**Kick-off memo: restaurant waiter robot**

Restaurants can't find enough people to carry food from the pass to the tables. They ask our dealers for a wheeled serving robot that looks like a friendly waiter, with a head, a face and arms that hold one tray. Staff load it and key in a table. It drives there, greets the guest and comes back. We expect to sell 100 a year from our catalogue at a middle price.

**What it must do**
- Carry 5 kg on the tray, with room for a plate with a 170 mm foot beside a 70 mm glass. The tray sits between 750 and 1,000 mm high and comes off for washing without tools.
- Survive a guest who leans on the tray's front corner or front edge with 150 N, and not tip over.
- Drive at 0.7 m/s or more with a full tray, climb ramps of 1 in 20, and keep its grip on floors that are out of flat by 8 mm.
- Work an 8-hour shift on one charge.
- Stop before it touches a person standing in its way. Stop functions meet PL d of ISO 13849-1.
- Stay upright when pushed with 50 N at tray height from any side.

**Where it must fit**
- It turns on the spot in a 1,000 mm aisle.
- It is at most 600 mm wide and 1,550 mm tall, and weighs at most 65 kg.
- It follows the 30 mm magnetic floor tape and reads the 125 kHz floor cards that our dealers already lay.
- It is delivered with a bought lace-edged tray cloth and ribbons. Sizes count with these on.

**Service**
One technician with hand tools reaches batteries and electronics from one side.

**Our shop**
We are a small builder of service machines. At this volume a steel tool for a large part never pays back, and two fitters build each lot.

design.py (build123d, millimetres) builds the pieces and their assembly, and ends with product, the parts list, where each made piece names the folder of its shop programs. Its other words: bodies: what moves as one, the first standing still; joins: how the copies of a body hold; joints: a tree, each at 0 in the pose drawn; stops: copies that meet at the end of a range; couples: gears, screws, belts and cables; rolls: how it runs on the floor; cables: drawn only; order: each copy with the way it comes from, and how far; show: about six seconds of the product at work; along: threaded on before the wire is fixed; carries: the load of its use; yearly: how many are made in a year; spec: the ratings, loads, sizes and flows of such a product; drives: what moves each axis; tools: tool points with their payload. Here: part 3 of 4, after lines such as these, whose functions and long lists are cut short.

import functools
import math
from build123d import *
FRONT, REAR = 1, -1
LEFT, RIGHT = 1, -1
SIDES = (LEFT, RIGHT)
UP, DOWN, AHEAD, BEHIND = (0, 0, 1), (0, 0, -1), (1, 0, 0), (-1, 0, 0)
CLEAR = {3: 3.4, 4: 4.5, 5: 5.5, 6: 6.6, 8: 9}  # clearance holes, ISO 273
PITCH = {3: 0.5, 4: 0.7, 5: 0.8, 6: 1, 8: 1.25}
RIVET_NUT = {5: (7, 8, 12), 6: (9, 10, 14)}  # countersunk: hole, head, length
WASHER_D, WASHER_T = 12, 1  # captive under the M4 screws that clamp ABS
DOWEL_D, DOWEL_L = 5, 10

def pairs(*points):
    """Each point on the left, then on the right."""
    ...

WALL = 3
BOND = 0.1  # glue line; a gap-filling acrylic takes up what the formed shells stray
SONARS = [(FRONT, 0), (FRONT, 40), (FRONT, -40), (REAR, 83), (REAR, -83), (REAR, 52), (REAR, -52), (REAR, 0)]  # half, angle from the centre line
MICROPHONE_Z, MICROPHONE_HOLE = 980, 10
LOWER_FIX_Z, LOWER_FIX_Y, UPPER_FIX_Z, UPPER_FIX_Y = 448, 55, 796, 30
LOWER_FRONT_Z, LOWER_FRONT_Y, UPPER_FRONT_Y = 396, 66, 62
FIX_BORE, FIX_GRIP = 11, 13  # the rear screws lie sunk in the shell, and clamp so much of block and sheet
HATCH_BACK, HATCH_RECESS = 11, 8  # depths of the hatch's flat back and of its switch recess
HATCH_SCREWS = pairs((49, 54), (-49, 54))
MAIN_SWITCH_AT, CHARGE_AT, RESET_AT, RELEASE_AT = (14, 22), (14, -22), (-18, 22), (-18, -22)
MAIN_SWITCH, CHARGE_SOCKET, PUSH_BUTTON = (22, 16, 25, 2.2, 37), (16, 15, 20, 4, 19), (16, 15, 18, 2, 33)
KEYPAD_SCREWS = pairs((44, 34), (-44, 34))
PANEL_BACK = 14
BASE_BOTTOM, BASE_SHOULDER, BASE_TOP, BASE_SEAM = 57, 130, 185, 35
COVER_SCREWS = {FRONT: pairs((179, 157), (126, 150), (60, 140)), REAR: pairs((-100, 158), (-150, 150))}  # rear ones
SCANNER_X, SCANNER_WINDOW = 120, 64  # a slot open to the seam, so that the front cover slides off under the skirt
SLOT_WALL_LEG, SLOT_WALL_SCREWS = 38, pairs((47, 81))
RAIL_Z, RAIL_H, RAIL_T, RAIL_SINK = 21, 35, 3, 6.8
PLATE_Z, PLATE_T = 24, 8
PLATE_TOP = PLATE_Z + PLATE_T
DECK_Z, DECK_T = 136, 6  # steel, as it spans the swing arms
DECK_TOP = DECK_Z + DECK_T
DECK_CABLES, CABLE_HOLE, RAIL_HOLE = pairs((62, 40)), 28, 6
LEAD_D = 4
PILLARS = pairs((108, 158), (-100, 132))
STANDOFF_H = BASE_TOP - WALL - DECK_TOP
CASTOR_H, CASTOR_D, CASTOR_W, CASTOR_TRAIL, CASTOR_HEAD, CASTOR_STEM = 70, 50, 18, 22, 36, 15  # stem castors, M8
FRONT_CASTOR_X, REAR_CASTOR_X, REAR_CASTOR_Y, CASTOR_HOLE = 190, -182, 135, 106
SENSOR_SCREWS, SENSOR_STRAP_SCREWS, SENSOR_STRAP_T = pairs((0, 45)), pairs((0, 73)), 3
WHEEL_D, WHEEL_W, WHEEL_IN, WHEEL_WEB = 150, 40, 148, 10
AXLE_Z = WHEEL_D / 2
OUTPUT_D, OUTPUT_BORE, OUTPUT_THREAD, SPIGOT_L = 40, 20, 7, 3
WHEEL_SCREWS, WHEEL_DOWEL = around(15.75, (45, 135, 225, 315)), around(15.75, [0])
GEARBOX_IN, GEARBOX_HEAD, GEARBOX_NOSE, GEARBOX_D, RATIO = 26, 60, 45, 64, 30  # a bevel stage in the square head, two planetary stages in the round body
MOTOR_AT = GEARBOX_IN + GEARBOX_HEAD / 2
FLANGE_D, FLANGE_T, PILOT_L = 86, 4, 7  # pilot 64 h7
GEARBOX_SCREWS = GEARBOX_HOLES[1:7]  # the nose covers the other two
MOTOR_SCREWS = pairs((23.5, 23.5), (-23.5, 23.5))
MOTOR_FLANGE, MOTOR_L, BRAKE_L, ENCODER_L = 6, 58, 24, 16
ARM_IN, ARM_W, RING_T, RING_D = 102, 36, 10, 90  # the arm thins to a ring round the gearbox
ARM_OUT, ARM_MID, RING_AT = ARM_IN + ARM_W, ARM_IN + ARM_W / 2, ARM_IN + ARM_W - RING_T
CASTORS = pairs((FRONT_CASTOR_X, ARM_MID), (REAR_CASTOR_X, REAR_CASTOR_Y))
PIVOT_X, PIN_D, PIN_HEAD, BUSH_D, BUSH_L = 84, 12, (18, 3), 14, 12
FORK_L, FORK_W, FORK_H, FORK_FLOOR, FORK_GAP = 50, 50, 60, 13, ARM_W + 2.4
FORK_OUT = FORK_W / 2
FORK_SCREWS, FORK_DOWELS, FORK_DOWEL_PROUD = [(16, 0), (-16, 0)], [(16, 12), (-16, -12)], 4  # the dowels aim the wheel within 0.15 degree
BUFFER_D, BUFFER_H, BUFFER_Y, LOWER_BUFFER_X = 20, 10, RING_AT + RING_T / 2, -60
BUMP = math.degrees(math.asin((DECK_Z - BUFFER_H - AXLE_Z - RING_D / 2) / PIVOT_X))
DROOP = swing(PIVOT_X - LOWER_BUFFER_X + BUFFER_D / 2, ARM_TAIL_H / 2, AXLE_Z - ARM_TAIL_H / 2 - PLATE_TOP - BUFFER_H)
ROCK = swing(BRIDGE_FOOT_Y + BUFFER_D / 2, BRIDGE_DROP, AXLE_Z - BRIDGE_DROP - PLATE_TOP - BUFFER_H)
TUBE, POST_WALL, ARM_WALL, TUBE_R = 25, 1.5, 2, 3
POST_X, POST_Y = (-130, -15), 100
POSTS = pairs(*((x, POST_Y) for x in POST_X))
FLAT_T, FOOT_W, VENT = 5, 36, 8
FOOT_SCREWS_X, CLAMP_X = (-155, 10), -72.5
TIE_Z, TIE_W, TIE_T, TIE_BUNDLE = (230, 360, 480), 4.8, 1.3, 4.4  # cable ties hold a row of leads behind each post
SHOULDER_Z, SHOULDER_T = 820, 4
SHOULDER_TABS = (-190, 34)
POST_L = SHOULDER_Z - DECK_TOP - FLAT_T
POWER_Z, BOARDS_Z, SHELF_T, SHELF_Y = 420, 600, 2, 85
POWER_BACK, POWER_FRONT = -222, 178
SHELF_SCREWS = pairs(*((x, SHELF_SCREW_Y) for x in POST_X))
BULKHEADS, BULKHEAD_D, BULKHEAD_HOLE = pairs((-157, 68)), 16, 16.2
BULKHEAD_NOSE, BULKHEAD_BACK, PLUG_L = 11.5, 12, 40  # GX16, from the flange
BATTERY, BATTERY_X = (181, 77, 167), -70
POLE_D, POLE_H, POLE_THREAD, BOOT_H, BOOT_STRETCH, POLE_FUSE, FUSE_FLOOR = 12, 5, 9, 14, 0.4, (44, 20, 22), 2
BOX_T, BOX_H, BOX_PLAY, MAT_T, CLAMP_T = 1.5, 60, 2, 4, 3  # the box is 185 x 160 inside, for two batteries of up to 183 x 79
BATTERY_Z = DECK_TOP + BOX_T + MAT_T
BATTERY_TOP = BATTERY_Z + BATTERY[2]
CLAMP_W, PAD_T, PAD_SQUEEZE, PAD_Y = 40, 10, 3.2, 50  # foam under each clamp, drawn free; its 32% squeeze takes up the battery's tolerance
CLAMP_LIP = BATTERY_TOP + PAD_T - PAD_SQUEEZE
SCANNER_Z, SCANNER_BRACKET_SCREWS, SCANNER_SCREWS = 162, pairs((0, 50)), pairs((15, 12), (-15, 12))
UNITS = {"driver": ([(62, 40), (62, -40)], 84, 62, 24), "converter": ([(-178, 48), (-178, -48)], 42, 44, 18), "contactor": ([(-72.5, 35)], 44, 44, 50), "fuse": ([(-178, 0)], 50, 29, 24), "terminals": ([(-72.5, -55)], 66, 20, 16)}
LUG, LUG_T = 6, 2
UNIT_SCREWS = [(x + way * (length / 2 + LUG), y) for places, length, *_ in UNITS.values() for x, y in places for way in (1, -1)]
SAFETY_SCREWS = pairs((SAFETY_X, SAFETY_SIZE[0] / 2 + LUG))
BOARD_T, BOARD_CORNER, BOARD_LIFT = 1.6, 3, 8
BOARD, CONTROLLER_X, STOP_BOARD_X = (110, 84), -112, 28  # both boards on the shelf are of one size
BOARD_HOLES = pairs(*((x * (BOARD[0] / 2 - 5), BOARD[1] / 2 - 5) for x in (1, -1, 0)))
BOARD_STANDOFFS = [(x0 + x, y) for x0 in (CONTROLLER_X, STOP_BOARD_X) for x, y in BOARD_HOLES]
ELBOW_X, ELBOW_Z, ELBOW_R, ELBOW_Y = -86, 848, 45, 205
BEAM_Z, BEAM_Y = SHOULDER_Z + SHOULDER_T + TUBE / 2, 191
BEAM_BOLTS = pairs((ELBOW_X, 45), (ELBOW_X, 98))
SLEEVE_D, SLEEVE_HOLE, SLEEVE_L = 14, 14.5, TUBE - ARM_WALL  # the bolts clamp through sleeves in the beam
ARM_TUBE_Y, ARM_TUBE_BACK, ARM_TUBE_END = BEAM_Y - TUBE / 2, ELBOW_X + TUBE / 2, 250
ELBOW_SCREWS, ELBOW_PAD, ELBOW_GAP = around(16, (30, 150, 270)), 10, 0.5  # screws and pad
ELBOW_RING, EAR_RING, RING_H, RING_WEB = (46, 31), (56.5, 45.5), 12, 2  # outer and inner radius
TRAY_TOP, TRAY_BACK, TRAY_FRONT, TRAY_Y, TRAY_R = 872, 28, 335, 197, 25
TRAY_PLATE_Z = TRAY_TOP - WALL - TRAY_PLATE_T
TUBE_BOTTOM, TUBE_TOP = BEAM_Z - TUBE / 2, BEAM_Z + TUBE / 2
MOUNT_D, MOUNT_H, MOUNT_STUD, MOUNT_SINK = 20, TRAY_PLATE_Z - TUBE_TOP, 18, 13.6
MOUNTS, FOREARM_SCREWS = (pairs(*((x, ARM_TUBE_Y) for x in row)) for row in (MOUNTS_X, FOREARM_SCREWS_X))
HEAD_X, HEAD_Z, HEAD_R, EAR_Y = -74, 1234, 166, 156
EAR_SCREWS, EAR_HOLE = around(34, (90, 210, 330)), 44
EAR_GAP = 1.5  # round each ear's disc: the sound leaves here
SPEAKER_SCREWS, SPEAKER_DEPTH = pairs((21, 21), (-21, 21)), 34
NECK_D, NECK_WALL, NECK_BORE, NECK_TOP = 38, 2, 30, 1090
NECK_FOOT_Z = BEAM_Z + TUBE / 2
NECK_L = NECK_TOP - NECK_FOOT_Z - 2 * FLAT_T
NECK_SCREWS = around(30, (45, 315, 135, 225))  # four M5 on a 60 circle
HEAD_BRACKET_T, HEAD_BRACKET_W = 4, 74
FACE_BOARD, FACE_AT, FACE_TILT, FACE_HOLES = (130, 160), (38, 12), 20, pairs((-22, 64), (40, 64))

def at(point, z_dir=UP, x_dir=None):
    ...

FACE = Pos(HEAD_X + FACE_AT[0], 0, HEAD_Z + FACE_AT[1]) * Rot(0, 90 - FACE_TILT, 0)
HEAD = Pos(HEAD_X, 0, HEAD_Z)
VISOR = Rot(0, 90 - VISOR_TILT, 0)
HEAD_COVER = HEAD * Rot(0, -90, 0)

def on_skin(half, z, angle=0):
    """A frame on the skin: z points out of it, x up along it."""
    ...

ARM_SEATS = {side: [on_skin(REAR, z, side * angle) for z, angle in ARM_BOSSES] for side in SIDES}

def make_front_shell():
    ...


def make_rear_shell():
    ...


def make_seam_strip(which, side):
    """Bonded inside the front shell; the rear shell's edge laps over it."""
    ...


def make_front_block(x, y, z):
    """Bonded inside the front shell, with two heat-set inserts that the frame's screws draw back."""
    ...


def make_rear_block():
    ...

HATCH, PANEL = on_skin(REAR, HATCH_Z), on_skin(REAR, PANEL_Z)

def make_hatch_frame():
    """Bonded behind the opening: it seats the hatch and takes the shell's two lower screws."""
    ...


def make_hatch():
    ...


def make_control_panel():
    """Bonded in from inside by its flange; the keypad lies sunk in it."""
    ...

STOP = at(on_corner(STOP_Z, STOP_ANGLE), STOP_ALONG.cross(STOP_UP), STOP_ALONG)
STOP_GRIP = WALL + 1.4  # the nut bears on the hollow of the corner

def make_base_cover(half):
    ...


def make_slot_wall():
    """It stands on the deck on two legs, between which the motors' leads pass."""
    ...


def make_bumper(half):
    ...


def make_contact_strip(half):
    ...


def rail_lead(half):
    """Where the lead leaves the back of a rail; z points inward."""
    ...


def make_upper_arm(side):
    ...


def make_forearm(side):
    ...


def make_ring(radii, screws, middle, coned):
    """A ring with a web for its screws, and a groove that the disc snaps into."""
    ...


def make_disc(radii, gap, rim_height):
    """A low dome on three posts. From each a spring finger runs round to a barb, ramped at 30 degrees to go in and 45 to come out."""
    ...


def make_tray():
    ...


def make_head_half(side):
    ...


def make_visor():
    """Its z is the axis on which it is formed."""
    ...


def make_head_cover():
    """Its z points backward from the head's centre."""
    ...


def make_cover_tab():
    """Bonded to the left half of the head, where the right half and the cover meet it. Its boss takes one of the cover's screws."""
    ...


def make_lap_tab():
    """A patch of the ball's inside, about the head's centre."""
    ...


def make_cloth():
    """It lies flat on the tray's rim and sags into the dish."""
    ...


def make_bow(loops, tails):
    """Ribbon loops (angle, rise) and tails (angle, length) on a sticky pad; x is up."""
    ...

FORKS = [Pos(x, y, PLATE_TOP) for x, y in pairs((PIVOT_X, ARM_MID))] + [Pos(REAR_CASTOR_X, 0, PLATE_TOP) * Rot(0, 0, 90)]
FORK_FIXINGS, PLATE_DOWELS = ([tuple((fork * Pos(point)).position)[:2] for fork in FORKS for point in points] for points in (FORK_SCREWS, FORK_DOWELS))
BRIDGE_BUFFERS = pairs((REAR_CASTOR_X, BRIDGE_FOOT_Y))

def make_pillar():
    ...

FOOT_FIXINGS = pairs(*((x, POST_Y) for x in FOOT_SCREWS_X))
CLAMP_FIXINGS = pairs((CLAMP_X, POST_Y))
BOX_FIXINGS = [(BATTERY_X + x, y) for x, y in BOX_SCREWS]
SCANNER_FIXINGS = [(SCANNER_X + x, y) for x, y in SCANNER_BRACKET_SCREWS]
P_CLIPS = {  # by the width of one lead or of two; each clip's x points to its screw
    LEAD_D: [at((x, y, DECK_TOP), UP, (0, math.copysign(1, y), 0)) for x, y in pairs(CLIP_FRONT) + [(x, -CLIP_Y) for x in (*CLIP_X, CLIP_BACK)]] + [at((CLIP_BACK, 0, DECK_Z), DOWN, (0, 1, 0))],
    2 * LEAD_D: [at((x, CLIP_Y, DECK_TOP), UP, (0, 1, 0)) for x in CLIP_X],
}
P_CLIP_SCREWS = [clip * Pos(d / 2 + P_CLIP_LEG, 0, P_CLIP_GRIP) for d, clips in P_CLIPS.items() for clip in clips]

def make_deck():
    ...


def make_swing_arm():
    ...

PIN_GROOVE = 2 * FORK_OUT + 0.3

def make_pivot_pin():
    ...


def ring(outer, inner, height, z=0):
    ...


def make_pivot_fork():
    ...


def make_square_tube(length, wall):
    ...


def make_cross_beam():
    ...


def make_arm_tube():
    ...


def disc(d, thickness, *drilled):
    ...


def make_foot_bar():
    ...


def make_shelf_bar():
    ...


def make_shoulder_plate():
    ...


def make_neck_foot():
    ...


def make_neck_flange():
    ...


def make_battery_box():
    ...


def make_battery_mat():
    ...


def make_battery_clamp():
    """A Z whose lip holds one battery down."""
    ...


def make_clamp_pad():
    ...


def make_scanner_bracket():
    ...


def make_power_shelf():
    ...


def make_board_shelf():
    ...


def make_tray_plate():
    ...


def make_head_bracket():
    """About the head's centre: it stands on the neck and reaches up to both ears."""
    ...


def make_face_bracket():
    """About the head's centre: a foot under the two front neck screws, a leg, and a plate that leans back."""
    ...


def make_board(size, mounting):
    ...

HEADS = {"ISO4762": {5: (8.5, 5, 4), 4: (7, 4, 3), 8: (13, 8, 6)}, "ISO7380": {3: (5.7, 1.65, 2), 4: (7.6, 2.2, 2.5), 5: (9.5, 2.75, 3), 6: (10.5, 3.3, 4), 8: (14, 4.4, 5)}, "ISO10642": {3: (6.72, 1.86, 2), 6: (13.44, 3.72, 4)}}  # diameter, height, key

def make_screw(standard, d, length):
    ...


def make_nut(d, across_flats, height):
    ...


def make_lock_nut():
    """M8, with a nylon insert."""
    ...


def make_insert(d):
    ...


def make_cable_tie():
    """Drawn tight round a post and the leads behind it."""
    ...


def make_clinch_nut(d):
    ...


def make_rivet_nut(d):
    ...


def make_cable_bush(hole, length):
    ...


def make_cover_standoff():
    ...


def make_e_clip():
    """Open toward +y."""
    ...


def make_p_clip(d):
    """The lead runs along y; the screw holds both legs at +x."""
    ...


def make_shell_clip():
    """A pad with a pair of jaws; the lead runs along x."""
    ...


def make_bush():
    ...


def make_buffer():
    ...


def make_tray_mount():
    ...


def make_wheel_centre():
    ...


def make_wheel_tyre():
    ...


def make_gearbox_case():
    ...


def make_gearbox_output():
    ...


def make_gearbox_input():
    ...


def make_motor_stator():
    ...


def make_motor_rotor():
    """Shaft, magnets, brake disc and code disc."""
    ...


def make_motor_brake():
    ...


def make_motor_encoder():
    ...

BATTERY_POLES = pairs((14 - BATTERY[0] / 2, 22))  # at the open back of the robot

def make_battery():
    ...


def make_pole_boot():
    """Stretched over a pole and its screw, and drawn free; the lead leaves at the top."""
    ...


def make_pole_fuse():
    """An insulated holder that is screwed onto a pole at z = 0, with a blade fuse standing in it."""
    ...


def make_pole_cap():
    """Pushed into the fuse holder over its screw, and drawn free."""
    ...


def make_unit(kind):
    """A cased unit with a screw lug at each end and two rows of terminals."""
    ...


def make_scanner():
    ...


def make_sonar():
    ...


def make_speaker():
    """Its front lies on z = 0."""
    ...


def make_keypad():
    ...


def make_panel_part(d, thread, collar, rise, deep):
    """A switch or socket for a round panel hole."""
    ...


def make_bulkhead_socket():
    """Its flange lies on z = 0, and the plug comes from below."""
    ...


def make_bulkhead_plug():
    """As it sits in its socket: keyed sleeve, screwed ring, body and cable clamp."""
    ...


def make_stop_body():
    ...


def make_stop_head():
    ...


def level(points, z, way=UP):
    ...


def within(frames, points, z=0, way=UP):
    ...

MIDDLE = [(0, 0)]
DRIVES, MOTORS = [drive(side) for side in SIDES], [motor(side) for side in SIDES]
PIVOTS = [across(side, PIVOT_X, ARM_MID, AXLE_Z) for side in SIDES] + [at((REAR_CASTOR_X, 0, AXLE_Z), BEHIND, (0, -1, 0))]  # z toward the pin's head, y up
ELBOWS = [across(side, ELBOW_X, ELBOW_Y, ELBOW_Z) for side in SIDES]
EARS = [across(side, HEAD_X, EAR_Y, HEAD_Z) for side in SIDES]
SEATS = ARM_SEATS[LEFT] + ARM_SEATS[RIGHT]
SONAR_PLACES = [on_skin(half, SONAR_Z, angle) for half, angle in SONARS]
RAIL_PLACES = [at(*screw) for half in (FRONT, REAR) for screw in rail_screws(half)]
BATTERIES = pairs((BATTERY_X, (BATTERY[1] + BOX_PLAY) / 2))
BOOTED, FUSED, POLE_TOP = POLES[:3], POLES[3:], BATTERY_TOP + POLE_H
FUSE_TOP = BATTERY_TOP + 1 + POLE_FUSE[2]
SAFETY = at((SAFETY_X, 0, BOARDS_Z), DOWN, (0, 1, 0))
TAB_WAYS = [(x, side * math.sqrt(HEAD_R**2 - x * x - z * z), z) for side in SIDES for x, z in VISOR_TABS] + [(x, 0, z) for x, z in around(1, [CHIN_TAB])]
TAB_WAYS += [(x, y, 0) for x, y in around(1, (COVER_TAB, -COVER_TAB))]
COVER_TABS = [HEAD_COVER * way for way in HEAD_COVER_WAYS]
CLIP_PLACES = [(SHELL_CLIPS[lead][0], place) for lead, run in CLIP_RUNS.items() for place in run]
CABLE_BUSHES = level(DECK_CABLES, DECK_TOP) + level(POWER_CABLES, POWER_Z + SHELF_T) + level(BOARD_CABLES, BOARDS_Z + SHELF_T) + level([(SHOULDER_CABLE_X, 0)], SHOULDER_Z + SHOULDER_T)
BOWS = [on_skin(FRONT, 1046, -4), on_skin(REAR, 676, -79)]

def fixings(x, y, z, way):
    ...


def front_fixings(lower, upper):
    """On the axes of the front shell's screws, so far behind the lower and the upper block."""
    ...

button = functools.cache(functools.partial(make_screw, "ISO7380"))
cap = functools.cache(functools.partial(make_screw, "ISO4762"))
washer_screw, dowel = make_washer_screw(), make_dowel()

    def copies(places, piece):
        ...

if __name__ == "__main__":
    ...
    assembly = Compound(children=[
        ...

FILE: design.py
        make_contact_strip(REAR),  # Rear contact strip-1
        make_bumper(FRONT),  # Front bumper-1
        make_bumper(REAR),  # Rear bumper-1
        *copies(level(PLATE_DOWELS, PLATE_TOP + FORK_DOWEL_PROUD - DOWEL_L), dowel),  # Fork dowel
        *copies(FORKS, make_pivot_fork()),  # Pivot fork
        *copies(level(FORK_FIXINGS, PLATE_TOP + FORK_FLOOR), button(6, 20)),  # Fork screw
        *copies(within(PIVOTS, MIDDLE, FORK_OUT, DOWN), make_pivot_pin()),  # Pivot pin
        *copies(within(PIVOTS, MIDDLE, FORK_OUT - PIN_GROOVE, DOWN), make_e_clip()),  # Pin circlip
        *copies(level(pairs((LOWER_BUFFER_X, BUFFER_Y)), PLATE_TOP) + level(pairs((0, BUFFER_Y)), DECK_Z, DOWN) + level(BRIDGE_BUFFERS, PLATE_TOP), make_buffer()),  # Buffer
        *copies(within(DRIVES, MIDDLE, ARM_IN), make_swing_arm()),  # Swing arm
        *copies(within(PIVOTS, MIDDLE, -ARM_W / 2) + within(PIVOTS, MIDDLE, ARM_W / 2, DOWN), make_bush()),  # Pivot bush
        *copies(DRIVES, make_gearbox_case()),  # Gearbox case
        *copies(DRIVES, make_gearbox_output()),  # Gearbox output
        *copies(MOTORS, make_gearbox_input()),  # Gearbox input
        *copies(within(DRIVES, GEARBOX_SCREWS, RING_AT - FLANGE_T, DOWN), cap(4, 12)),  # Gearbox screw
        *copies(within(DRIVES, WHEEL_DOWEL, WHEEL_IN + SPIGOT_L - DOWEL_L), dowel),  # Wheel dowel
        *copies(within(DRIVES, MIDDLE, WHEEL_IN), make_wheel_centre()),  # Wheel centre
        *copies(within(DRIVES, MIDDLE, WHEEL_IN), make_wheel_tyre()),  # Wheel tyre
        *copies(within(DRIVES, WHEEL_SCREWS, WHEEL_IN + WHEEL_WEB), cap(5, 16)),  # Wheel screw
        *copies(MOTORS, make_motor_stator()),  # Motor stator
        *copies(MOTORS, make_motor_rotor()),  # Motor rotor
        *copies(within(MOTORS, MIDDLE, MOTOR_L), make_motor_brake()),  # Motor brake
        *copies(within(MOTORS, MIDDLE, MOTOR_L + BRAKE_L), make_motor_encoder()),  # Motor encoder
        *copies(within(MOTORS, MOTOR_SCREWS, MOTOR_FLANGE), cap(4, 12)),  # Motor screw
        *copies(level(PILLARS, PLATE_TOP), make_pillar()),  # Pillar
        *copies(level(PILLARS, PLATE_Z, DOWN) + level(PILLARS, DECK_TOP), button(8, 20)),  # Pillar screw
        Pos(0, 0, DECK_Z) * make_deck(),  # Deck-1
        *copies(level(COVER_SCREWS[FRONT] + COVER_SCREWS[REAR], DECK_TOP), make_cover_standoff()),  # Cover standoff
        *copies(level(pairs((0, POST_Y)), DECK_TOP), make_foot_bar()),  # Foot bar
        *copies(level(POSTS, DECK_TOP + FLAT_T), make_square_tube(POST_L, POST_WALL)),  # Post
        *copies([Pos(x, 0, z - FLAT_T) for z in (POWER_Z, BOARDS_Z) for x in POST_X], make_shelf_bar()),  # Shelf bar
        Pos(0, 0, SHOULDER_Z) * make_shoulder_plate(),  # Shoulder plate-1
        *copies(level(FOOT_FIXINGS, DECK_TOP + FLAT_T), button(6, 12)),  # Foot screw
        Pos(BATTERY_X, 0, DECK_TOP) * make_battery_box(),  # Battery box-1
        *copies(level(BOX_FIXINGS, DECK_TOP + BOX_T), button(4, 8)),  # Box screw
        Pos(BATTERY_X, 0, DECK_TOP + BOX_T) * make_battery_mat(),  # Battery mat-1
        *copies(level(BATTERIES, BATTERY_Z), make_battery()),  # Battery
        level(FUSED, POLE_TOP)[0] * make_pole_fuse(),  # Pole fuse-1
        *copies(level(BOOTED, POLE_TOP) + level(FUSED, POLE_TOP + FUSE_FLOOR), button(5, 8)),  # Pole screw
        *copies(level(BOOTED, BATTERY_TOP), make_pole_boot()),  # Pole boot
        level(FUSED, FUSE_TOP)[0] * make_pole_cap(),  # Pole cap-1
        *copies([at((CLAMP_X, 0, DECK_TOP + FLAT_T), UP, (side, 0, 0)) for side in SIDES], make_battery_clamp()),  # Battery clamp
        *copies(level(pairs((CLAMP_X, PAD_Y)), CLAMP_LIP - PAD_T + PAD_SQUEEZE / 2), make_clamp_pad()),  # Clamp pad
        *copies(level(CLAMP_FIXINGS, DECK_TOP + FLAT_T + CLAMP_T), button(6, 14)),  # Clamp screw
        Pos(SCANNER_X, 0, DECK_TOP) * make_scanner_bracket(),  # Scanner bracket-1
        Pos(SCANNER_X, 0, SCANNER_Z) * make_scanner(),  # Laser scanner-1
        *copies(within([Pos(SCANNER_X, 0, SCANNER_Z)], SCANNER_SCREWS, -SHELF_T, DOWN), button(3, 8)),  # Scanner screw
        *copies(level(SCANNER_FIXINGS, DECK_TOP + SHELF_T), button(4, 8)),  # Scanner bracket screw
        make_slot_wall(),  # Slot wall-1
        *copies(level(SLOT_WALL_SCREWS, DECK_TOP + SHELF_T), button(4, 8)),  # Slot wall screw

        Pos(0, 0, POWER_Z) * make_power_shelf(),  # Power shelf-1
        *copies(level(UNIT_SCREWS, POWER_Z, DOWN) + level(SAFETY_SCREWS, BOARDS_Z + SHELF_T), make_clinch_nut(4)),  # Unit nut
        *copies(fixings(POWER_BACK + SHELF_T, LOWER_FIX_Y, LOWER_FIX_Z, AHEAD) + fixings(SHOULDER_TABS[0] + SHOULDER_T, UPPER_FIX_Y, UPPER_FIX_Z, AHEAD), make_clinch_nut(5)),  # Shell nut
        *copies(level(UNITS["driver"][0], POWER_Z + SHELF_T), make_unit("driver")),  # Motor driver
        level(UNITS["converter"][0], POWER_Z + SHELF_T)[0] * make_unit("converter"),  # Converter 12 V-1
        level(UNITS["converter"][0], POWER_Z + SHELF_T)[1] * make_unit("converter"),  # Converter 5 V-1
        *copies(level(UNITS["contactor"][0], POWER_Z + SHELF_T), make_unit("contactor")),  # Contactor
        *copies(level(UNITS["fuse"][0], POWER_Z + SHELF_T), make_unit("fuse")),  # Fuse block
        *copies(level(UNITS["terminals"][0], POWER_Z + SHELF_T), make_unit("terminals")),  # Terminal block
        SAFETY * make_unit("safety"),  # Safety controller-1
        *copies(level(UNIT_SCREWS, POWER_Z + SHELF_T + LUG_T) + level(SAFETY_SCREWS, BOARDS_Z - LUG_T, DOWN), button(4, 8)),  # Unit screw
        Pos(0, 0, BOARDS_Z) * make_board_shelf(),  # Board shelf-1
        *copies(level(SHELF_SCREWS, POWER_Z + SHELF_T) + level(SHELF_SCREWS, BOARDS_Z + SHELF_T), button(4, 8)),  # Shelf screw
        *copies(level(BOARD_STANDOFFS, BOARDS_Z) + within([FACE], FACE_HOLES, -BOARD_LIFT), ring(4.2, 3, BOARD_LIFT)),  # Board standoff
        Pos(CONTROLLER_X, 0, BOARDS_Z + BOARD_LIFT) * make_board(BOARD, BOARD_HOLES),  # Controller board-1
        Pos(STOP_BOARD_X, 0, BOARDS_Z + BOARD_LIFT) * make_board(BOARD, BOARD_HOLES),  # Stop board-1
        FACE * make_board(FACE_BOARD, FACE_HOLES),  # Face board-1
        *copies(level(BOARD_STANDOFFS, BOARDS_Z + BOARD_LIFT + BOARD_T) + within([FACE], FACE_HOLES, BOARD_T), button(3, 6)),  # Board screw
        at((ELBOW_X, -BEAM_Y, BEAM_Z), (0, 1, 0), UP) * make_cross_beam(),  # Cross beam-1
        *copies([at((ARM_TUBE_BACK, side * ARM_TUBE_Y, BEAM_Z), AHEAD, DOWN) for side in SIDES], make_arm_tube()),  # Arm tube
        *copies(level(FOREARM_SCREWS, TUBE_BOTTOM, DOWN), make_rivet_nut(5)),  # Rivet nut
        *copies(level(MOUNTS, TUBE_TOP), make_rivet_nut(6)),  # Mount nut
        *copies(level(BEAM_BOLTS, NECK_FOOT_Z - SLEEVE_L), ring(SLEEVE_D, CLEAR[8], SLEEVE_L)),  # Beam sleeve
        Pos(HEAD_X, 0, NECK_FOOT_Z) * make_neck_foot(),  # Neck foot-1
        Pos(HEAD_X, 0, NECK_FOOT_Z + FLAT_T) * ring(NECK_D, NECK_D - 2 * NECK_WALL, NECK_L),  # Neck tube-1
        Pos(HEAD_X, 0, NECK_TOP - FLAT_T) * make_neck_flange(),  # Neck flange-1
        *copies(level(BEAM_BOLTS, NECK_FOOT_Z + FLAT_T), cap(8, 45)),  # Beam bolt
        *copies(level(BEAM_BOLTS, SHOULDER_Z, DOWN), make_lock_nut()),  # Beam nut
        *copies(CABLE_BUSHES, make_cable_bush(CABLE_HOLE, 7)),  # Large cable bush
        *copies([rail_lead(FRONT), rail_lead(REAR)], make_cable_bush(RAIL_HOLE, RAIL_T)),  # Rail bush
        Pos(HEAD_X, 0, NECK_TOP + HEAD_BRACKET_T) * make_cable_bush(NECK_BORE, HEAD_BRACKET_T),  # Neck bush-1
        *copies([place for z in TIE_Z for place in level(POSTS, z)], make_cable_tie()),  # Cable tie
        *copies(P_CLIPS[LEAD_D], make_p_clip(LEAD_D)),  # Small P-clip
        *copies(P_CLIPS[2 * LEAD_D], make_p_clip(2 * LEAD_D)),  # Large P-clip
        *copies(P_CLIP_SCREWS, washer_screw),  # P-clip screw
        *copies([place for _, place in CLIP_PLACES], make_shell_clip()),  # Shell clip
        Pos(*BULKHEADS[0], BOARDS_Z + SHELF_T) * make_bulkhead_socket(),  # Shell socket-1
        Pos(*BULKHEADS[1], BOARDS_Z + SHELF_T) * make_bulkhead_socket(),  # Hatch socket-1
        *copies(level(BULKHEADS, BOARDS_Z - 2), make_nut(BULKHEAD_D, 18, 2)),  # Socket nut
        Pos(*BULKHEADS[0], BOARDS_Z + SHELF_T) * make_bulkhead_plug(),  # Shell plug-1
        Pos(*BULKHEADS[1], BOARDS_Z + SHELF_T) * make_bulkhead_plug(),  # Hatch plug-1
        make_base_cover(FRONT),  # Front base cover-1
        make_base_cover(REAR),  # Rear base cover-1
        *copies(level(COVER_SCREWS[FRONT] + COVER_SCREWS[REAR], BASE_TOP), washer_screw),  # Cover screw
        STOP * make_stop_body(),  # Stop button body-1
        STOP * make_stop_head(),  # Stop button head-1
        STOP * Pos(0, 0, -STOP_GRIP - 5) * ring(28, 22, 5),  # Stop button nut-1
        make_front_shell(),  # Front shell-1
        make_rear_shell(),  # Rear shell-1
        make_seam_strip("lower", LEFT),  # Lower left seam strip-1
        make_seam_strip("lower", RIGHT),  # Lower right seam strip-1
        make_seam_strip("upper", LEFT),  # Upper left seam strip-1
        make_seam_strip("upper", RIGHT),  # Upper right seam strip-1
        make_front_block(POWER_FRONT, LOWER_FRONT_Y, LOWER_FRONT_Z),  # Lower front block-1
        make_front_block(SHOULDER_TABS[1], UPPER_FRONT_Y, UPPER_FIX_Z),  # Upper front block-1
        make_rear_block(),  # Rear block-1
        *copies(front_fixings(0, 0), make_insert(5)),  # Block insert
        *copies(front_fixings(SHELF_T, SHOULDER_T), button(5, 12)),  # Front shell screw
        *copies(fixings(POWER_BACK + SHELF_T - FIX_GRIP, LOWER_FIX_Y, LOWER_FIX_Z, BEHIND) + fixings(SHOULDER_TABS[0] + SHOULDER_T - FIX_GRIP, UPPER_FIX_Y, UPPER_FIX_Z, BEHIND), button(5, 16)),  # Rear shell screw
        *copies(SONAR_PLACES, make_sonar()),  # Ultrasonic sensor
        on_skin(FRONT, MICROPHONE_Z) * Pos(0, 0, -5.5) * disc(9.7, 4.5),  # Microphone-1
        make_hatch_frame(),  # Hatch frame-1
        make_hatch(),  # Hatch-1
        *copies(within([HATCH], HATCH_SCREWS, -HATCH_BACK), make_insert(4)),  # Hatch insert
        *copies(within([HATCH], HATCH_SCREWS, -HATCH_RECESS), button(4, 8)),  # Hatch screw
        HATCH * Pos(*MAIN_SWITCH_AT, -HATCH_RECESS) * make_panel_part(*MAIN_SWITCH),  # Main switch-1
        HATCH * Pos(*MAIN_SWITCH_AT, -HATCH_BACK - 3) * make_nut(22, 25, 3),  # Main switch nut-1
        HATCH * Pos(*CHARGE_AT, -HATCH_RECESS) * make_panel_part(*CHARGE_SOCKET),  # Charge socket-1
        HATCH * Pos(*CHARGE_AT, -HATCH_BACK - 3) * make_nut(16, 19, 3),  # Charge socket nut-1
        HATCH * Pos(*RESET_AT, -HATCH_RECESS) * make_panel_part(*PUSH_BUTTON),  # Reset button-1
        HATCH * Pos(*RESET_AT, -HATCH_BACK - 3) * make_nut(16, 18, 3),  # Reset button nut-1
        HATCH * Pos(*RELEASE_AT, -HATCH_RECESS) * make_panel_part(*PUSH_BUTTON),  # Release button-1
        HATCH * Pos(*RELEASE_AT, -HATCH_BACK - 3) * make_nut(16, 18, 3),  # Release button nut-1
        make_control_panel(),  # Control panel-1
        PANEL * Pos(0, 0, WALL - PANEL_BACK) * make_keypad(),  # Keypad-1
        *copies(within([PANEL], KEYPAD_SCREWS, -PANEL_BACK, DOWN), button(3, 8)),  # Keypad screw
        make_upper_arm(LEFT),  # Left upper arm-1
        make_upper_arm(RIGHT),  # Right upper arm-1
        *copies(within(SEATS, MIDDLE, 0, DOWN) + within(ELBOWS, ELBOW_SCREWS), make_insert(4)),  # Arm insert
        *copies(within(SEATS, MIDDLE, -WALL - BOND, DOWN), washer_screw),  # Upper arm screw
        *copies(ELBOWS, make_ring(ELBOW_RING, ELBOW_SCREWS, 6, False)),  # Elbow ring
        *copies(within(ELBOWS, ELBOW_SCREWS, RING_WEB), button(4, 8)),  # Elbow screw
        *copies(ELBOWS, make_disc(ELBOW_RING, ELBOW_GAP, 10)),  # Elbow cap
        *copies(level(MOUNTS, TUBE_TOP), make_tray_mount()),  # Tray mount
        make_forearm(LEFT),  # Left forearm-1
        make_forearm(RIGHT),  # Right forearm-1
        *copies(level(FOREARM_SCREWS, TUBE_BOTTOM - 4, DOWN), button(5, 16)),  # Forearm screw
        Pos(0, 0, TRAY_PLATE_Z) * make_tray_plate(),  # Tray plate-1
        *copies(level(MOUNTS, TRAY_TOP - WALL - (MOUNT_SINK - HEADS["ISO10642"][6][0]) / 2), make_screw("ISO10642", 6, 10)),  # Mount screw
        make_tray(),  # Tray-1
        HEAD * make_head_bracket(),  # Head bracket-1
        HEAD * make_face_bracket(),  # Face bracket-1
        *copies(within([HEAD], NECK_SCREWS[:2], NECK_TOP - HEAD_Z + HEAD_BRACKET_T + SHELF_T) + within([HEAD], NECK_SCREWS[2:], NECK_TOP - HEAD_Z + HEAD_BRACKET_T), button(5, 12)),  # Neck screw
        *copies(within(EARS, MIDDLE, -WALL - HEAD_BRACKET_T), make_speaker()),  # Speaker
        *copies(within(EARS, SPEAKER_SCREWS, -WALL - HEAD_BRACKET_T - 2, DOWN), button(3, 6)),  # Speaker screw
        HEAD * make_head_half(LEFT),  # Left head shell-1
        HEAD * make_head_half(RIGHT),  # Right head shell-1
        *copies([HEAD * at((0, 0, 0), way, Vector(way).cross(Vector(0, 1, 0))) for way in TAB_WAYS], make_lap_tab()),  # Lap tab
        HEAD * VISOR * make_visor(),  # Visor-1
        HEAD_COVER * make_head_cover(),  # Head cover-1
        *copies(COVER_TABS, make_cover_tab()),  # Cover tab
        *copies(within(COVER_TABS, MIDDLE, HEAD_R - WALL - BOND), make_insert(4)),  # Head cover insert
        *copies(within(COVER_TABS, MIDDLE, HEAD_R), washer_screw),  # Head cover screw
        *copies(EARS, make_ring(EAR_RING, EAR_SCREWS, EAR_HOLE / 2, True)),  # Ear ring
        *copies(within(EARS, EAR_SCREWS, RING_WEB), washer_screw),  # Ear screw
        *copies(EARS, make_disc(EAR_RING, EAR_GAP, RING_H)),  # Ear disc
        make_cloth(),  # Tray cloth-1
        BOWS[0] * make_bow([(0, 42), (65, 20), (125, 15), (180, 25), (-125, 15), (-65, 20), (90, 65), (-90, 65)], [(165, 58)]),  # Pink bow-1
        BOWS[1] * make_bow([(25, 22), (75, 14), (-70, 20), (-142, 20)], [(-136, 76), (125, 52)]),  # Red bow-1
    ])  # fmt: skip


# ---------------------------------------------------------------- Product
WHITE, YELLOW, BLACK = "#f4f3ee paint", "#f0cc1e paint", "black paint"
STEEL, ALUMINIUM, SHEET_ALUMINIUM, PROFILE_ALUMINIUM = "mild steel S235", "aluminium 6061-T6", "aluminium 5052-H32", "aluminium 6063-T6"
MADE = [  # material, finish, pieces
    ("ABS", WHITE, ["Front shell", "Rear shell", "Front base cover", "Rear base cover", "Left head shell", "Right head shell", "Head cover"]),
    ("ABS", "white plastic", ["Tray"]),
    ("ABS", "black plastic", ["Sensor strap"]),
    ("acrylic", "#0c0c12 smoked plastic", ["Visor"]),
    ("PA12", WHITE, ["Left upper arm", "Right upper arm", "Left forearm", "Right forearm", "Elbow cap", "Ear disc", "Hatch", "Control panel"]),
    ("PA12", YELLOW, ["Elbow ring", "Ear ring"]),
    ("PA12", "light grey plastic", ["Lower left seam strip", "Lower right seam strip", "Upper left seam strip", "Upper right seam strip", "Lower front block", "Upper front block", "Rear block", "Hatch frame", "Lap tab", "Cover tab"]),
    ("rubber EPDM", "black rubber", ["Front bumper", "Rear bumper", "Battery mat"]),
    ("foam", "black foam", ["Clamp pad"]),
    (ALUMINIUM, "aluminium", ["Base plate", "Pillar", "Pivot fork", "Swing arm", "Castor bridge"]),
    (SHEET_ALUMINIUM, "aluminium", ["Power shelf", "Board shelf", "Scanner bracket", "Tray plate", "Head bracket", "Face bracket"]),
    (SHEET_ALUMINIUM, WHITE, ["Slot wall"]),
    (PROFILE_ALUMINIUM, BLACK, ["Front rail", "Rear rail"]),
    (STEEL, "zinc steel", ["Deck", "Battery box", "Battery clamp", "Beam sleeve"]),
    (STEEL, "dark grey paint", ["Foot bar", "Post", "Shelf bar", "Shoulder plate", "Cross beam", "Arm tube"]),
    (STEEL, BLACK, ["Neck foot", "Neck tube", "Neck flange"]),
    ("steel C45", "blackened steel", ["Pivot pin"]),
    ("FR4", "green", ["Controller board", "Stop board"]),
    ("FR4", "black", ["Face board"]),
]
# Medium threadlocker goes only on screws and stems that clamp metal to metal. Those that clamp plastic go in dry, as it
# would craze ABS, and at 0.6 N m: 8 MPa under the captive washers
STANDARD = {
    "ISO7380 M3x6": ["Board screw", "Speaker screw"],
    "ISO7380 M3x8": ["Sensor screw", "Scanner screw", "Keypad screw"],
    "ISO7380 M4x8": ["Box screw", "Scanner bracket screw", "Slot wall screw", "Unit screw", "Shelf screw", "Hatch screw", "Elbow screw"],
    "ISO7380 M5x8": ["Pole screw"],
    "ISO7380 M5x12": ["Front shell screw", "Neck screw"],
    "ISO7380 M5x16": ["Rear shell screw", "Forearm screw"],
    "ISO7380 M6x12": ["Foot screw"],
    "ISO7380 M6x14": ["Clamp screw"],
    "ISO7380 M6x20": ["Fork screw"],
    "ISO7380 M8x20": ["Pillar screw"],
    "ISO10642 M3x10": ["Rail screw"],
    "ISO10642 M6x10": ["Mount screw"],
    "ISO4762 M4x12": ["Motor screw", "Gearbox screw"],
    "ISO4762 M5x16": ["Wheel screw"],
    "ISO4762 M8x45": ["Beam bolt"],
    "ISO7040 M8": ["Beam nut"],
    "ISO2338 5x10": ["Fork dowel", "Wheel dowel"],
    "DIN6799 9": ["Pin circlip"],
    "CLINCH M4": ["Unit nut"],
    "CLINCH M5": ["Shell nut"],
    "STANDOFF M3x8": ["Board standoff"],
    "INSERT M4x6": ["Hatch insert", "Arm insert", "Head cover insert"],
    "INSERT M5x8": ["Block insert"],
}
CASTOR = "stem castor with a 50 x 18 rubber wheel, ball-race swivel, 70 high, M8 x 15, 40 kg"
WHEEL = "drive wheel 150 x 40, polyurethane on aluminium, for a flange ISO 9409-1-31.5-4-M5"
GEARBOX = "right-angle bevel planetary gearbox 30:1, size 64, output flange ISO 9409-1-31.5-4-M5, 20 N m, 550 N radial, greased and sealed"
MOTOR = "brushless motor 24 V 60 W 3000 rpm, 0.19 N m, with Hall sensors, 0.12 N m 5 W spring brake and 500-line encoder"
STOP_BUTTON = "emergency stop button 22 mm, low 34 mm head, twist release, 2 NC"
CONTACT_STRIP = "pressure-sensitive strip 10 x 3, normally open, with 8k2 end resistor and plug-in lead, 24 V 0.1 A, made to length"


def threads(d, points, z0, z1, male=False, pitch=None):
    return [{"male": male, "d": d, "pitch": pitch or PITCH[d], "from": [x, y, z0], "to": [x, y, z1]} for x, y in points]


def unit(name, material, finish, grams, tapped=None):
    return {"bought": name, "material": material, "finish": finish, "grams": grams, **({"threads": tapped} if tapped else {})}


NOSE_THREADS = [{"male": False, "d": 4, "pitch": PITCH[4], "from": [GEARBOX_NOSE, y, MOTOR_AT + z], "to": [GEARBOX_NOSE - 9, y, MOTOR_AT + z]} for y, z in MOTOR_SCREWS]
UNITS_BOUGHT = {
    "Castor head": unit(CASTOR, "zinc steel", "zinc steel", 34, threads(8, MIDDLE, 0, CASTOR_STEM, True)),
    "Castor fork": unit(CASTOR, "zinc steel", "zinc steel", 57),
    "Castor wheel": unit(CASTOR, "rubber", "grey", 32),
    "Wheel centre": unit(WHEEL, "aluminium", "aluminium", 490),
    "Wheel tyre": unit(WHEEL, "polyurethane", "#7a4a1e plastic", 210),
    "Gearbox case": unit(GEARBOX, "aluminium", "grey paint", 1280, NOSE_THREADS),
    "Gearbox output": unit(GEARBOX, "steel", "steel", 260, threads(5, WHEEL_SCREWS, WHEEL_IN, WHEEL_IN - OUTPUT_THREAD)),
    "Gearbox input": unit(GEARBOX, "steel", "steel", 40),
    "Motor stator": unit(MOTOR, "steel", "black paint", 560),
    "Motor rotor": unit(MOTOR, "steel", "steel", 220),
    "Motor brake": unit(MOTOR, "steel", "zinc steel", 200),
    "Motor encoder": unit(MOTOR, "PC", "black plastic", 20),
    "Pivot bush": unit("flanged polymer bush 12 x 14 x 12", "PA6", "dark grey plastic", 1),
    "Buffer": unit("rubber buffer 20 x 10 M6, one stud, cut to 6 mm", "rubber", "black rubber", 10, threads(6, MIDDLE, 0, -6, True)),
    "Tray mount": unit("rubber buffer mount 20 x 15 M6, stud 18 mm and tapped hole", "rubber", "black rubber", 18, threads(6, MIDDLE, 0, -MOUNT_STUD, True) + threads(6, MIDDLE, MOUNT_H, MOUNT_H - 6)),
    **dict.fromkeys(
        ["Sensor strap screw", "Cover screw", "Upper arm screw", "Ear screw", "Head cover screw", "P-clip screw"],
        unit("button head socket screw M4 x 10 with captive washer 12 x 1", "stainless steel 304", "stainless steel", 2.2, threads(4, MIDDLE, 0, WASHER_T - 10, True)),
    ),
    "Rivet nut": unit("countersunk rivet nut M5 x 12, for a 2 mm wall", "steel", "zinc steel", 1.6, threads(5, MIDDLE, 0, -RIVET_NUT[5][2])),
    "Mount nut": unit("countersunk rivet nut M6 x 14, for a 2 mm wall", "steel", "zinc steel", 3.4, threads(6, MIDDLE, 0, -RIVET_NUT[6][2])),
    "Large cable bush": unit("cable bush for a 28 mm hole", "PA6", "black plastic", 2),
    "Rail bush": unit("cable bush for a 6 mm hole", "PA6", "black plastic", 0.1),
    "Neck bush": unit("cable bush for a 30 mm hole", "PA6", "black plastic", 2),
    "Cable tie": unit("nylon cable tie, 4.8 wide, cut flush", "PA6", "white plastic", 1.4),
    "Small P-clip": {**unit("nylon P-clip 4 mm, 10 wide, M4, black", "PA6", "black plastic", 0.55), "flexible": True},
    "Large P-clip": {**unit("nylon P-clip 8 mm, 10 wide, M4, black", "PA6", "black plastic", 0.75), "flexible": True},
    "Shell clip": unit("self-adhesive nylon clip for a 3 mm lead", "PA6", "white plastic", 0.3),
    **{f"{name} socket": unit(f"GX16 panel socket, keyed, {poles} female contacts, 5 A", "zinc", "nickel", 12, threads(BULKHEAD_D, MIDDLE, 0, -BULKHEAD_NOSE, True, 1)) for name, poles in (("Shell", 8), ("Hatch", 7))},
    **{f"{name} plug": unit(f"GX16 cable plug, keyed, {poles} pins, 5 A, with screwed ring and cable clamp", "zinc", "nickel", 24, threads(BULKHEAD_D, MIDDLE, -4.5, -BULKHEAD_NOSE, False, 1)) for name, poles in (("Shell", 8), ("Hatch", 7))},
    "Socket nut": unit("thin panel nut M16 x 1, 2 high", "brass", "nickel", 1.4, threads(BULKHEAD_D, MIDDLE, 0, 2, False, 1)),
    "Cover standoff": unit("hexagon standoff M4 x 40, male and female", "brass", "nickel", 14, threads(4, MIDDLE, 0, -8, True) + threads(4, MIDDLE, STANDOFF_H, STANDOFF_H - 10)),
    "Battery": unit("sealed lead-acid battery 12 V 22 Ah, 181 x 77 x 167, M5 poles", "ABS", "dark grey plastic", 6500, threads(5, BATTERY_POLES, BATTERY[2] + POLE_H, BATTERY[2] + POLE_H - POLE_THREAD)),
    "Pole fuse": unit("insulated battery-pole fuse holder, M5, with 30 A blade fuse, 32 V, breaks 1000 A", "PA6", "black plastic", 26),
    "Pole boot": unit("insulating boot for a 12 mm battery pole", "rubber", "black rubber", 1.5),
    "Pole cap": unit("insulating plug for a 12 mm bore", "rubber", "black rubber", 1),
    "Motor driver": unit("brushless servo driver 24 V, 5 A, 10 A peak, with separate 24 V 2 W logic supply, RS-485, encoder input, inrush limiter, two-channel safe torque off, and isolated 0.1 A outputs for brake and low speed", "aluminium", "black paint", 220),
    "Safety controller": unit("configurable safety controller 24 V 3 W, PL d, with test pulses, ten inputs, two 8k2 edge inputs, two 2 A outputs and two signal outputs", "PC", "#e0c020 plastic", 240),
    "Converter 12 V": unit("DC-DC converter 24 V to 12 V 3 A", "aluminium", "aluminium", 60),
    "Converter 5 V": unit("DC-DC converter 24 V to 5 V 3 A", "aluminium", "aluminium", 60),
    "Contactor": unit("DC contactor 30 A with mirror contact, coil 24 V 3 W", "PA6", "black plastic", 140),
    "Fuse block": unit("three-way fuse block, common feed, with 20 A, 4 A and 3 A blade fuses, 32 V", "PA6", "red plastic", 45),
    "Terminal block": unit("distribution terminal block, two poles, 30 A", "PA6", "grey plastic", 50),
    "Guide sensor": unit("magnetic guide sensor 16 points, 12 V 0.6 W, RS-485", "aluminium", "black paint", 110, threads(3, SENSOR_SCREWS, 0, -7)),
    "Card reader": unit("RFID card reader 125 kHz, 12 V 1 W, RS-485", "ABS", "black plastic", 70, threads(3, SENSOR_SCREWS, 0, -7)),
    "Laser scanner": unit("laser area scanner 270 degrees, 5 m, 12 V 3.6 W, three zone outputs that conduct while clear, two field sets chosen by a pair of opposite 24 V inputs", "PC", "black plastic", 130, threads(3, SCANNER_SCREWS, 0, 7)),
    "Ultrasonic sensor": unit("ultrasonic ranging module 40 kHz, 12 V 0.2 W, RS-485", "aluminium", "black", 12),
    "Microphone": unit("electret microphone 9.7 x 4.5", "aluminium", "black", 1),
    "Speaker": unit("loudspeaker, 52 square and 32 deep, 8 ohm 5 W", "steel", "zinc steel", 106),
    "Keypad": unit("panel keypad, 16 keys with display, 12 V 1 W, RS-485", "ABS", "dark grey plastic", 90, threads(3, KEYPAD_SCREWS, 0, 7)),
    "Main switch": unit("latching push switch for a 22 mm hole, 24 V 5 A", "stainless steel 304", "stainless steel", 34, threads(22, MIDDLE, 0, -MAIN_SWITCH[1], True, 1)),
    "Main switch nut": unit("panel nut M22 x 1", "brass", "nickel", 5, threads(22, MIDDLE, 0, 3, False, 1)),
    "Charge socket": unit("circular connector M12 A, 3 female contacts, panel, front mount, 4 A", "brass", "nickel", 21, threads(16, MIDDLE, 0, -CHARGE_SOCKET[1], True, 1.5)),
    "Charge socket nut": unit("panel nut M16 x 1.5", "brass", "nickel", 3, threads(16, MIDDLE, 0, 3, False, 1.5)),
    **dict.fromkeys(["Reset button", "Release button"], unit("momentary push button for a 16 mm hole, IP67, 24 V 3 A", "stainless steel 304", "stainless steel", 16, threads(16, MIDDLE, 0, -PUSH_BUTTON[1], True, 1))),
    **dict.fromkeys(["Reset button nut", "Release button nut"], unit("panel nut M16 x 1", "brass", "nickel", 2.4, threads(16, MIDDLE, 0, 3, False, 1))),
    "Stop button body": unit(STOP_BUTTON, "PA6", "grey plastic", 30, threads(22, MIDDLE, 0, -12, True, 1.5)),
    "Stop button head": unit(STOP_BUTTON, "PA6", "#b0202a plastic", 9),
    "Stop button nut": unit("ring nut M22 x 1.5", "PA6", "grey plastic", 4, threads(22, MIDDLE, 0, 5, False, 1.5)),
    "Front contact strip": unit(CONTACT_STRIP, "rubber", "grey", 40),
    "Rear contact strip": unit(CONTACT_STRIP, "rubber", "grey", 45),
    "Tray cloth": {**unit("lace-edged tray cloth, 280 x 390", "fabric", "#efe4cd fabric", 40), "prop": True},
    "Pink bow": {**unit("self-adhesive satin ribbon bow, eight loops", "fabric", "#f0649b fabric", 3), "prop": True},
    "Red bow": {**unit("self-adhesive satin ribbon bow, four loops", "fabric", "#b41e1e fabric", 2), "prop": True},
}


def each(name, *numbers):
    """Copies by their numbers; a single number n means the first n."""
    return [f"{name}-{k}" for k in (numbers if len(numbers) > 1 else range(1, numbers[0] + 1))]


def ones(k, *names):
    return [f"{name}-{k}" for name in names]


def put(names, way=UP, travel=40):
    return {"put": [names] if isinstance(names, str) else list(names), "from": list(way), "travel": travel}


def singly(names, way=UP, travel=40):
    return [put(name, way, travel) for name in names]


def group(name, first, *steps):
    return {"group": name, "steps": [{"put": [first] if isinstance(first, str) else first}, *steps]}


def outward(place, sense=1):
    return tuple(Plane(place).z_dir * sense)


def joined(names, to, how):
    return [[name, to, how] for name in names]


def batch(name, k, count):
    """The k-th run of so many copies."""
    return each(name, *range(count * (k - 1) + 1, count * k + 1))


def arm_inserts(k):
    """Three in the bosses of upper arm k, then three at its elbow."""
    return [f"Arm insert-{first + 3 * k - n}" for first in (0, 6) for n in (2, 1, 0)]


HANDS = [(1, "left", LEFT), (2, "right", RIGHT)]
CORNERS = ["front left", "front right", "rear left", "rear right"]
bodies, joints, joins, couples, drives, stops = {"chassis": ["Base plate-1"]}, [], [], [], [], []
for k, hand, side in HANDS:
    arm, wheel, rotor = f"{hand} swing arm", f"{hand} wheel", f"{hand} rotor"
    bodies[arm] = ones(k, "Swing arm", "Castor head", "Gearbox case", "Motor stator", "Motor brake", "Motor encoder") + each("Pivot bush", k, k + 3) + batch("Gearbox screw", k, len(GEARBOX_SCREWS)) + batch("Motor screw", k, 4)
    bodies[wheel] = ones(k, "Gearbox output", "Wheel dowel", "Wheel centre", "Wheel tyre") + batch("Wheel screw", k, 4)
    bodies[rotor] = ones(k, "Motor rotor", "Gearbox input")
    joints += [
        {"name": f"{hand} suspension", "type": "hinge", "on": "chassis", "moves": arm, "at": [PIVOT_X, side * ARM_MID, AXLE_Z], "axis": [0, 1, 0], "range": [-DROOP, BUMP]},
        {"name": wheel, "type": "hinge", "on": arm, "moves": wheel, "at": [0, side * (WHEEL_IN + WHEEL_W / 2), AXLE_Z], "axis": [0, 1, 0]},
        {"name": rotor, "type": "hinge", "on": arm, "moves": rotor, "at": [GEARBOX_NOSE, side * MOTOR_AT, AXLE_Z], "axis": [1, 0, 0]},
    ]
    stops += [{"joint": f"{hand} suspension", "at": angle, "between": [f"Swing arm-{k}", f"Buffer-{n}"]} for angle, n in ((-DROOP, k), (BUMP, k + 2))]
    couples.append({"follows": rotor, "drive": wheel, "ratio": side * RATIO, "between": ones(k, "Gearbox input", "Gearbox output"), "unit": True})
    drives.append({"joint": wheel, "by": ones(k, "Motor stator", "Motor rotor"), "rated": 4, "peak": 10, "speed": 600, "brake": True})  # 0.19 N m x 30 x 90% is 5, of which the driver allows 4; 100 rpm
    joins += joined(each("Pivot bush", k, k + 3), f"Swing arm-{k}", "press")
    joins += [ones(k, "Wheel dowel", "Gearbox output") + ["press"]]  # m6 in H7, as all dowels
    joins += [ones(k, "Elbow cap", "Elbow ring") + ["snap"], ones(k, "Ear disc", "Ear ring") + ["snap"]]
    joins += joined(each("Rivet nut", k, k + 2) + each("Mount nut", k, k + 2), f"Arm tube-{k}", "crimp")
    joins += [[f"Arm tube-{k}", "Cross beam-1", "weld"], ones(k, "Clamp pad", "Battery clamp") + ["glue"]]  # MIG, as all welds
    joins += joined(arm_inserts(k), f"{hand.title()} upper arm-1", "press")
bodies["castor bridge"] = ["Castor bridge-1", *each("Pivot bush", 3, 6), *each("Castor head", 3, 4)]
joints.append({"name": "rear suspension", "type": "hinge", "on": "chassis", "moves": "castor bridge", "at": [REAR_CASTOR_X, 0, AXLE_Z], "axis": [1, 0, 0], "range": [-ROCK, ROCK]})
stops += [{"joint": "rear suspension", "at": angle, "between": ["Castor bridge-1", f"Buffer-{n}"]} for angle, n in ((-ROCK, 5), (ROCK, 6))]
joins += joined(each("Pivot bush", 3, 6), "Castor bridge-1", "press") + joined(each("Fork dowel", 6), "Base plate-1", "press")
joins += [ones(k, "Pin circlip", "Pivot pin") + ["snap"] for k in (1, 2, 3)]
for k, (corner, (x, y)) in enumerate(zip(CORNERS, CASTORS), 1):
    fork, wheel = f"{corner} castor", f"{corner} castor wheel"
    carrier = f"{corner.split()[1]} swing arm" if x == FRONT_CASTOR_X else "castor bridge"
    bodies[fork], bodies[wheel] = [f"Castor fork-{k}"], [f"Castor wheel-{k}"]
    joints += [
        {"name": fork, "type": "hinge", "on": carrier, "moves": fork, "at": [x, y, CASTOR_H], "axis": [0, 0, 1]},
        {"name": wheel, "type": "hinge", "on": fork, "moves": wheel, "at": [x - CASTOR_TRAIL, y, CASTOR_D / 2], "axis": [0, 1, 0]},
    ]
    joins += joined([f"Foot bar-{2 - k % 2}", "Shoulder plate-1", *each("Shelf bar", (k + 1) // 2, (k + 1) // 2 + 2)], f"Post-{k}", "weld")
bodies["stop button"] = ["Stop button head-1"]
joints.append({"name": "stop button", "type": "slide", "on": "chassis", "moves": "stop button", "at": STOP.position, "axis": outward(STOP, -1), "range": [0, 4]})
FRONT_FITTINGS = ones(1, "Lower left seam strip", "Lower right seam strip", "Upper left seam strip", "Upper right seam strip", "Lower front block", "Upper front block")
LEFT_TABS, RIGHT_TABS = each("Lap tab", 1, 2, 3, 7, 8), each("Lap tab", 4, 5, 6)  # the right half of the head and its cover only lap over their tabs, so the head opens
SHELL_CLIP_NAMES = {half: [f"Shell clip-{k}" for k, (which, _) in enumerate(CLIP_PLACES, 1) if which == half] for half in (FRONT, REAR)}
joins += joined(ones(1, "Neck foot", "Neck flange"), "Neck tube-1", "weld")
joins += joined(FRONT_FITTINGS + each("Ultrasonic sensor", 3) + ones(1, "Microphone", "Pink bow"), "Front shell-1", "glue")
joins += joined(ones(1, "Rear block", "Hatch frame", "Control panel", "Red bow") + each("Ultrasonic sensor", 4, 5, 6, 7, 8), "Rear shell-1", "glue")
joins += joined(SHELL_CLIP_NAMES[FRONT], "Front shell-1", "glue") + joined(SHELL_CLIP_NAMES[REAR], "Rear shell-1", "glue")
joins += joined(LEFT_TABS + each("Cover tab", 2), "Left head shell-1", "glue") + joined(each("Lap tab", 6), "Visor-1", "glue") + [["Lap tab-9", "Right head shell-1", "glue"]]
joins += [ones(k, "Head cover insert", "Cover tab") + ["press"] for k in (1, 2)]
joins += [[f"{end} {name}-1", f"{end} rail-1", how] for end in ("Front", "Rear") for name, how in (("bumper", "snap"), ("contact strip", "press"))]
joins += joined(each("Block insert", 2), "Lower front block-1", "press") + joined(each("Block insert", 3, 4), "Upper front block-1", "press") + joined(each("Hatch insert", 4), "Hatch frame-1", "press")
POWER_NUTS, POWER_SCREWS = (each(name, len(UNIT_SCREWS)) for name in ("Unit nut", "Unit screw"))
SAFETY_NUTS, SAFETY_UNIT_SCREWS = (each(name, len(UNIT_SCREWS) + 1, len(UNIT_SCREWS) + 2) for name in ("Unit nut", "Unit screw"))
joins += joined(POWER_NUTS + each("Shell nut", 2), "Power shelf-1", "press") + joined(each("Shell nut", 3, 4), "Shoulder plate-1", "press")

SHELF_STANDOFFS, SHELF_BOARD_SCREWS = (each(name, len(BOARD_STANDOFFS)) for name in ("Board standoff", "Board screw"))
FACE_STANDOFFS, FACE_BOARD_SCREWS = (each(name, len(BOARD_STANDOFFS) + len(FACE_HOLES))[len(BOARD_STANDOFFS) :] for name in ("Board standoff", "Board screw"))
joins += joined(SHELF_STANDOFFS + SAFETY_NUTS, "Board shelf-1", "press") + joined(FACE_STANDOFFS, "Face bracket-1", "press")
joins += [[bush, sheet, "press"] for bush, sheet in zip(each("Large cable bush", 10), ["Deck-1"] * 2 + ["Power shelf-1"] * 3 + ["Board shelf-1"] * 4 + ["Shoulder plate-1"])]
joins += [["Rail bush-1", "Front rail-1", "press"], ["Rail bush-2", "Rear rail-1", "press"]]
joins += joined(each("Pole boot", 2), "Battery-1", "press") + [["Pole boot-3", "Battery-2", "press"], ["Pole cap-1", "Pole fuse-1", "press"]]
TIES = each("Cable tie", len(POSTS) * len(TIE_Z))
joins += [[tie, post, "tie"] for tie, post in zip(TIES, each("Post", 4) * len(TIE_Z))]
joins += [["Neck bush-1", "Head bracket-1", "press"], ["Tray-1", "Tray plate-1", "rests"], ["Tray cloth-1", "Tray-1", "rests"]]


def drive_unit(k, side):
    out, inward = (0, side, 0), (0, -side, 0)
    return group(
        f"drive {k}", f"Swing arm-{k}",
        put(f"Pivot bush-{k}", inward), put(f"Pivot bush-{k + 3}", out), put(ones(k, "Castor head", "Castor fork", "Castor wheel"), DOWN),
        put(ones(k, "Gearbox case", "Gearbox output", "Gearbox input"), inward, 60), put(batch("Gearbox screw", k, len(GEARBOX_SCREWS)), inward, 120), put(f"Wheel dowel-{k}", out, 12),
        put(ones(k, "Motor stator", "Motor rotor", "Motor brake", "Motor encoder"), AHEAD), put(batch("Motor screw", k, 4), AHEAD, 15),
    )  # fmt: skip


def wheel_steps(k, side):
    way = [[0, side * (SPIGOT_L + 0.5), 0], [0, 0, -WHEEL_D]]
    return [{"put": ones(k, "Wheel centre", "Wheel tyre"), "path": way}, put(batch("Wheel screw", k, 4), (0, side, 0), 70)]


def upper_arm_steps(k, hand, side):
    out, inserts, threes = (0, side, 0), arm_inserts(k), range(3 * k - 2, 3 * k + 1)
    inward = [outward(seat, -1) for seat in ARM_SEATS[side]]
    arm = group(
        f"{hand} upper arm", f"{hand.title()} upper arm-1", *(put(name, way, 7) for name, way in zip(inserts, inward)), put(inserts[3:], out, 7),
        put(f"Elbow ring-{k}", out), put(each("Elbow screw", *threes), out), put(f"Elbow cap-{k}", out),
    )  # fmt: skip
    return [arm, put(f"@{hand} upper arm", out, 100), *(put(f"Upper arm screw-{n}", way, 15) for n, way in zip(threes, inward))]


def ear_steps(k, half, path):
    out = (0, SIDES[k - 1], 0)
    return [{"put": [half], "path": path}, put(f"Ear ring-{k}", out), put(each("Ear screw", *range(3 * k - 2, 3 * k + 1)), out), put(f"Ear disc-{k}", out)]


def tab_steps(names):
    return [put(name, tuple(-Vector(TAB_WAYS[int(name.rpartition("-")[2]) - 1]).normalized()), 20) for name in names]


def sonar_steps(half):
    return [put(f"Ultrasonic sensor-{k}", outward(place, -1), 20) for k, ((which, _), place) in enumerate(zip(SONARS, SONAR_PLACES), 1) if which == half]


def clip_steps(half):
    return [put(f"Shell clip-{k}", outward(place), 15) for k, (which, place) in enumerate(CLIP_PLACES, 1) if which == half]


def cover_tab_steps(k, tab):
    return [group(f"cover tab {k}", f"Cover tab-{k}", put(f"Head cover insert-{k}", outward(tab), 7)), put(f"@cover tab {k}", outward(tab, -1), 20)]


HATCH_PARTS = ["Main switch", "Charge socket", "Reset button", "Release button"]
order = [
    {"put": ["Base plate-1"]},
    put(ones(1, "Guide sensor", "Card reader"), DOWN), put(each("Sensor strap", 2)), put(each("Sensor screw", 4)), put(each("Sensor strap screw", 4)),
    put(each("Fork dowel", 6)), put(each("Pivot fork", 3)), put(each("Fork screw", 6)), put(each("Buffer", 1, 2, 5, 6)),
    *(drive_unit(k, side) for k, _, side in HANDS),
    group("bridge", "Castor bridge-1", put("Pivot bush-3", AHEAD), put("Pivot bush-6", BEHIND), *(put(ones(k, "Castor head", "Castor fork", "Castor wheel"), DOWN) for k in (3, 4))),
    put("@drive 1", UP, 140), put("@drive 2", UP, 140), put("@bridge", UP, 100),
    *(step for k, pivot in enumerate(PIVOTS, 1) for step in (put(f"Pivot pin-{k}", outward(pivot), 55), put(f"Pin circlip-{k}", UP, 60))),
    put("Front rail-1", AHEAD, 250), put("Rear rail-1", BEHIND, 300),
    *(put(f"Rail screw-{k}", outward(place), 15) for k, place in enumerate(RAIL_PLACES, 1)),
    put("Rail bush-1", BEHIND, 8), put("Rail bush-2", AHEAD, 8), put("Front contact strip-1", AHEAD, 250), put("Rear contact strip-1", BEHIND, 300), put("Front bumper-1", AHEAD, 250), put("Rear bumper-1", BEHIND, 300),
    put(each("Pillar", 4)), put(each("Pillar screw", 4), DOWN),
    group("deck", "Deck-1", put(each("Buffer", 3, 4) + ["Small P-clip-6"], DOWN), put("P-clip screw-6", DOWN), put(each("Large cable bush", 2))), put("@deck"), put(each("Pillar screw", 5, 6, 7, 8)), put(each("Cover standoff", 10)),
    put("Battery box-1"), put(each("Box screw", 4)), put("Battery mat-1", UP, 70),
    group("shoulders", "Shoulder plate-1", put(each("Shell nut", 3, 4), AHEAD, 10)),
    group("frame", each("Foot bar", 2), put(each("Post", 4)), put(each("Shelf bar", 1, 3), BEHIND), put(each("Shelf bar", 2, 4), AHEAD), put("@shoulders"), put("Large cable bush-10")),
    put("@frame", UP, 80), *singly(each("Foot screw", 4)),
    group("scanner", "Scanner bracket-1", put("Laser scanner-1"), put(each("Scanner screw", 4), DOWN)), put("@scanner"), put(each("Scanner bracket screw", 2)), put("Slot wall-1"), put(each("Slot wall screw", 2)),
    group(
        "power", "Power shelf-1", put(POWER_NUTS, DOWN), put(each("Shell nut", 2), AHEAD, 10), put(each("Large cable bush", 3, 4, 5)),
        put(each("Motor driver", 2) + ones(1, "Converter 12 V", "Converter 5 V", "Contactor", "Fuse block", "Terminal block")), put(POWER_SCREWS),
    ),
    {"put": ["@power"], "path": [[0, 0, 8], [240, 0, 0]]}, *({"put": [name], "path": [[0, 0, 80], [400, 0, 0]]} for name in each("Shelf screw", 4)),
    group(
        "boards", "Board shelf-1", put(SHELF_STANDOFFS, DOWN), put(SAFETY_NUTS), put(each("Large cable bush", 6, 7, 8, 9)),
        put("Safety controller-1", DOWN), put(SAFETY_UNIT_SCREWS, DOWN), put(ones(1, "Controller board", "Stop board")), put(SHELF_BOARD_SCREWS),
    ),
    {"put": ["@boards"], "path": [[0, 0, 8], [200, 0, 0]]}, put(each("Shelf screw", 5, 6, 7, 8)),
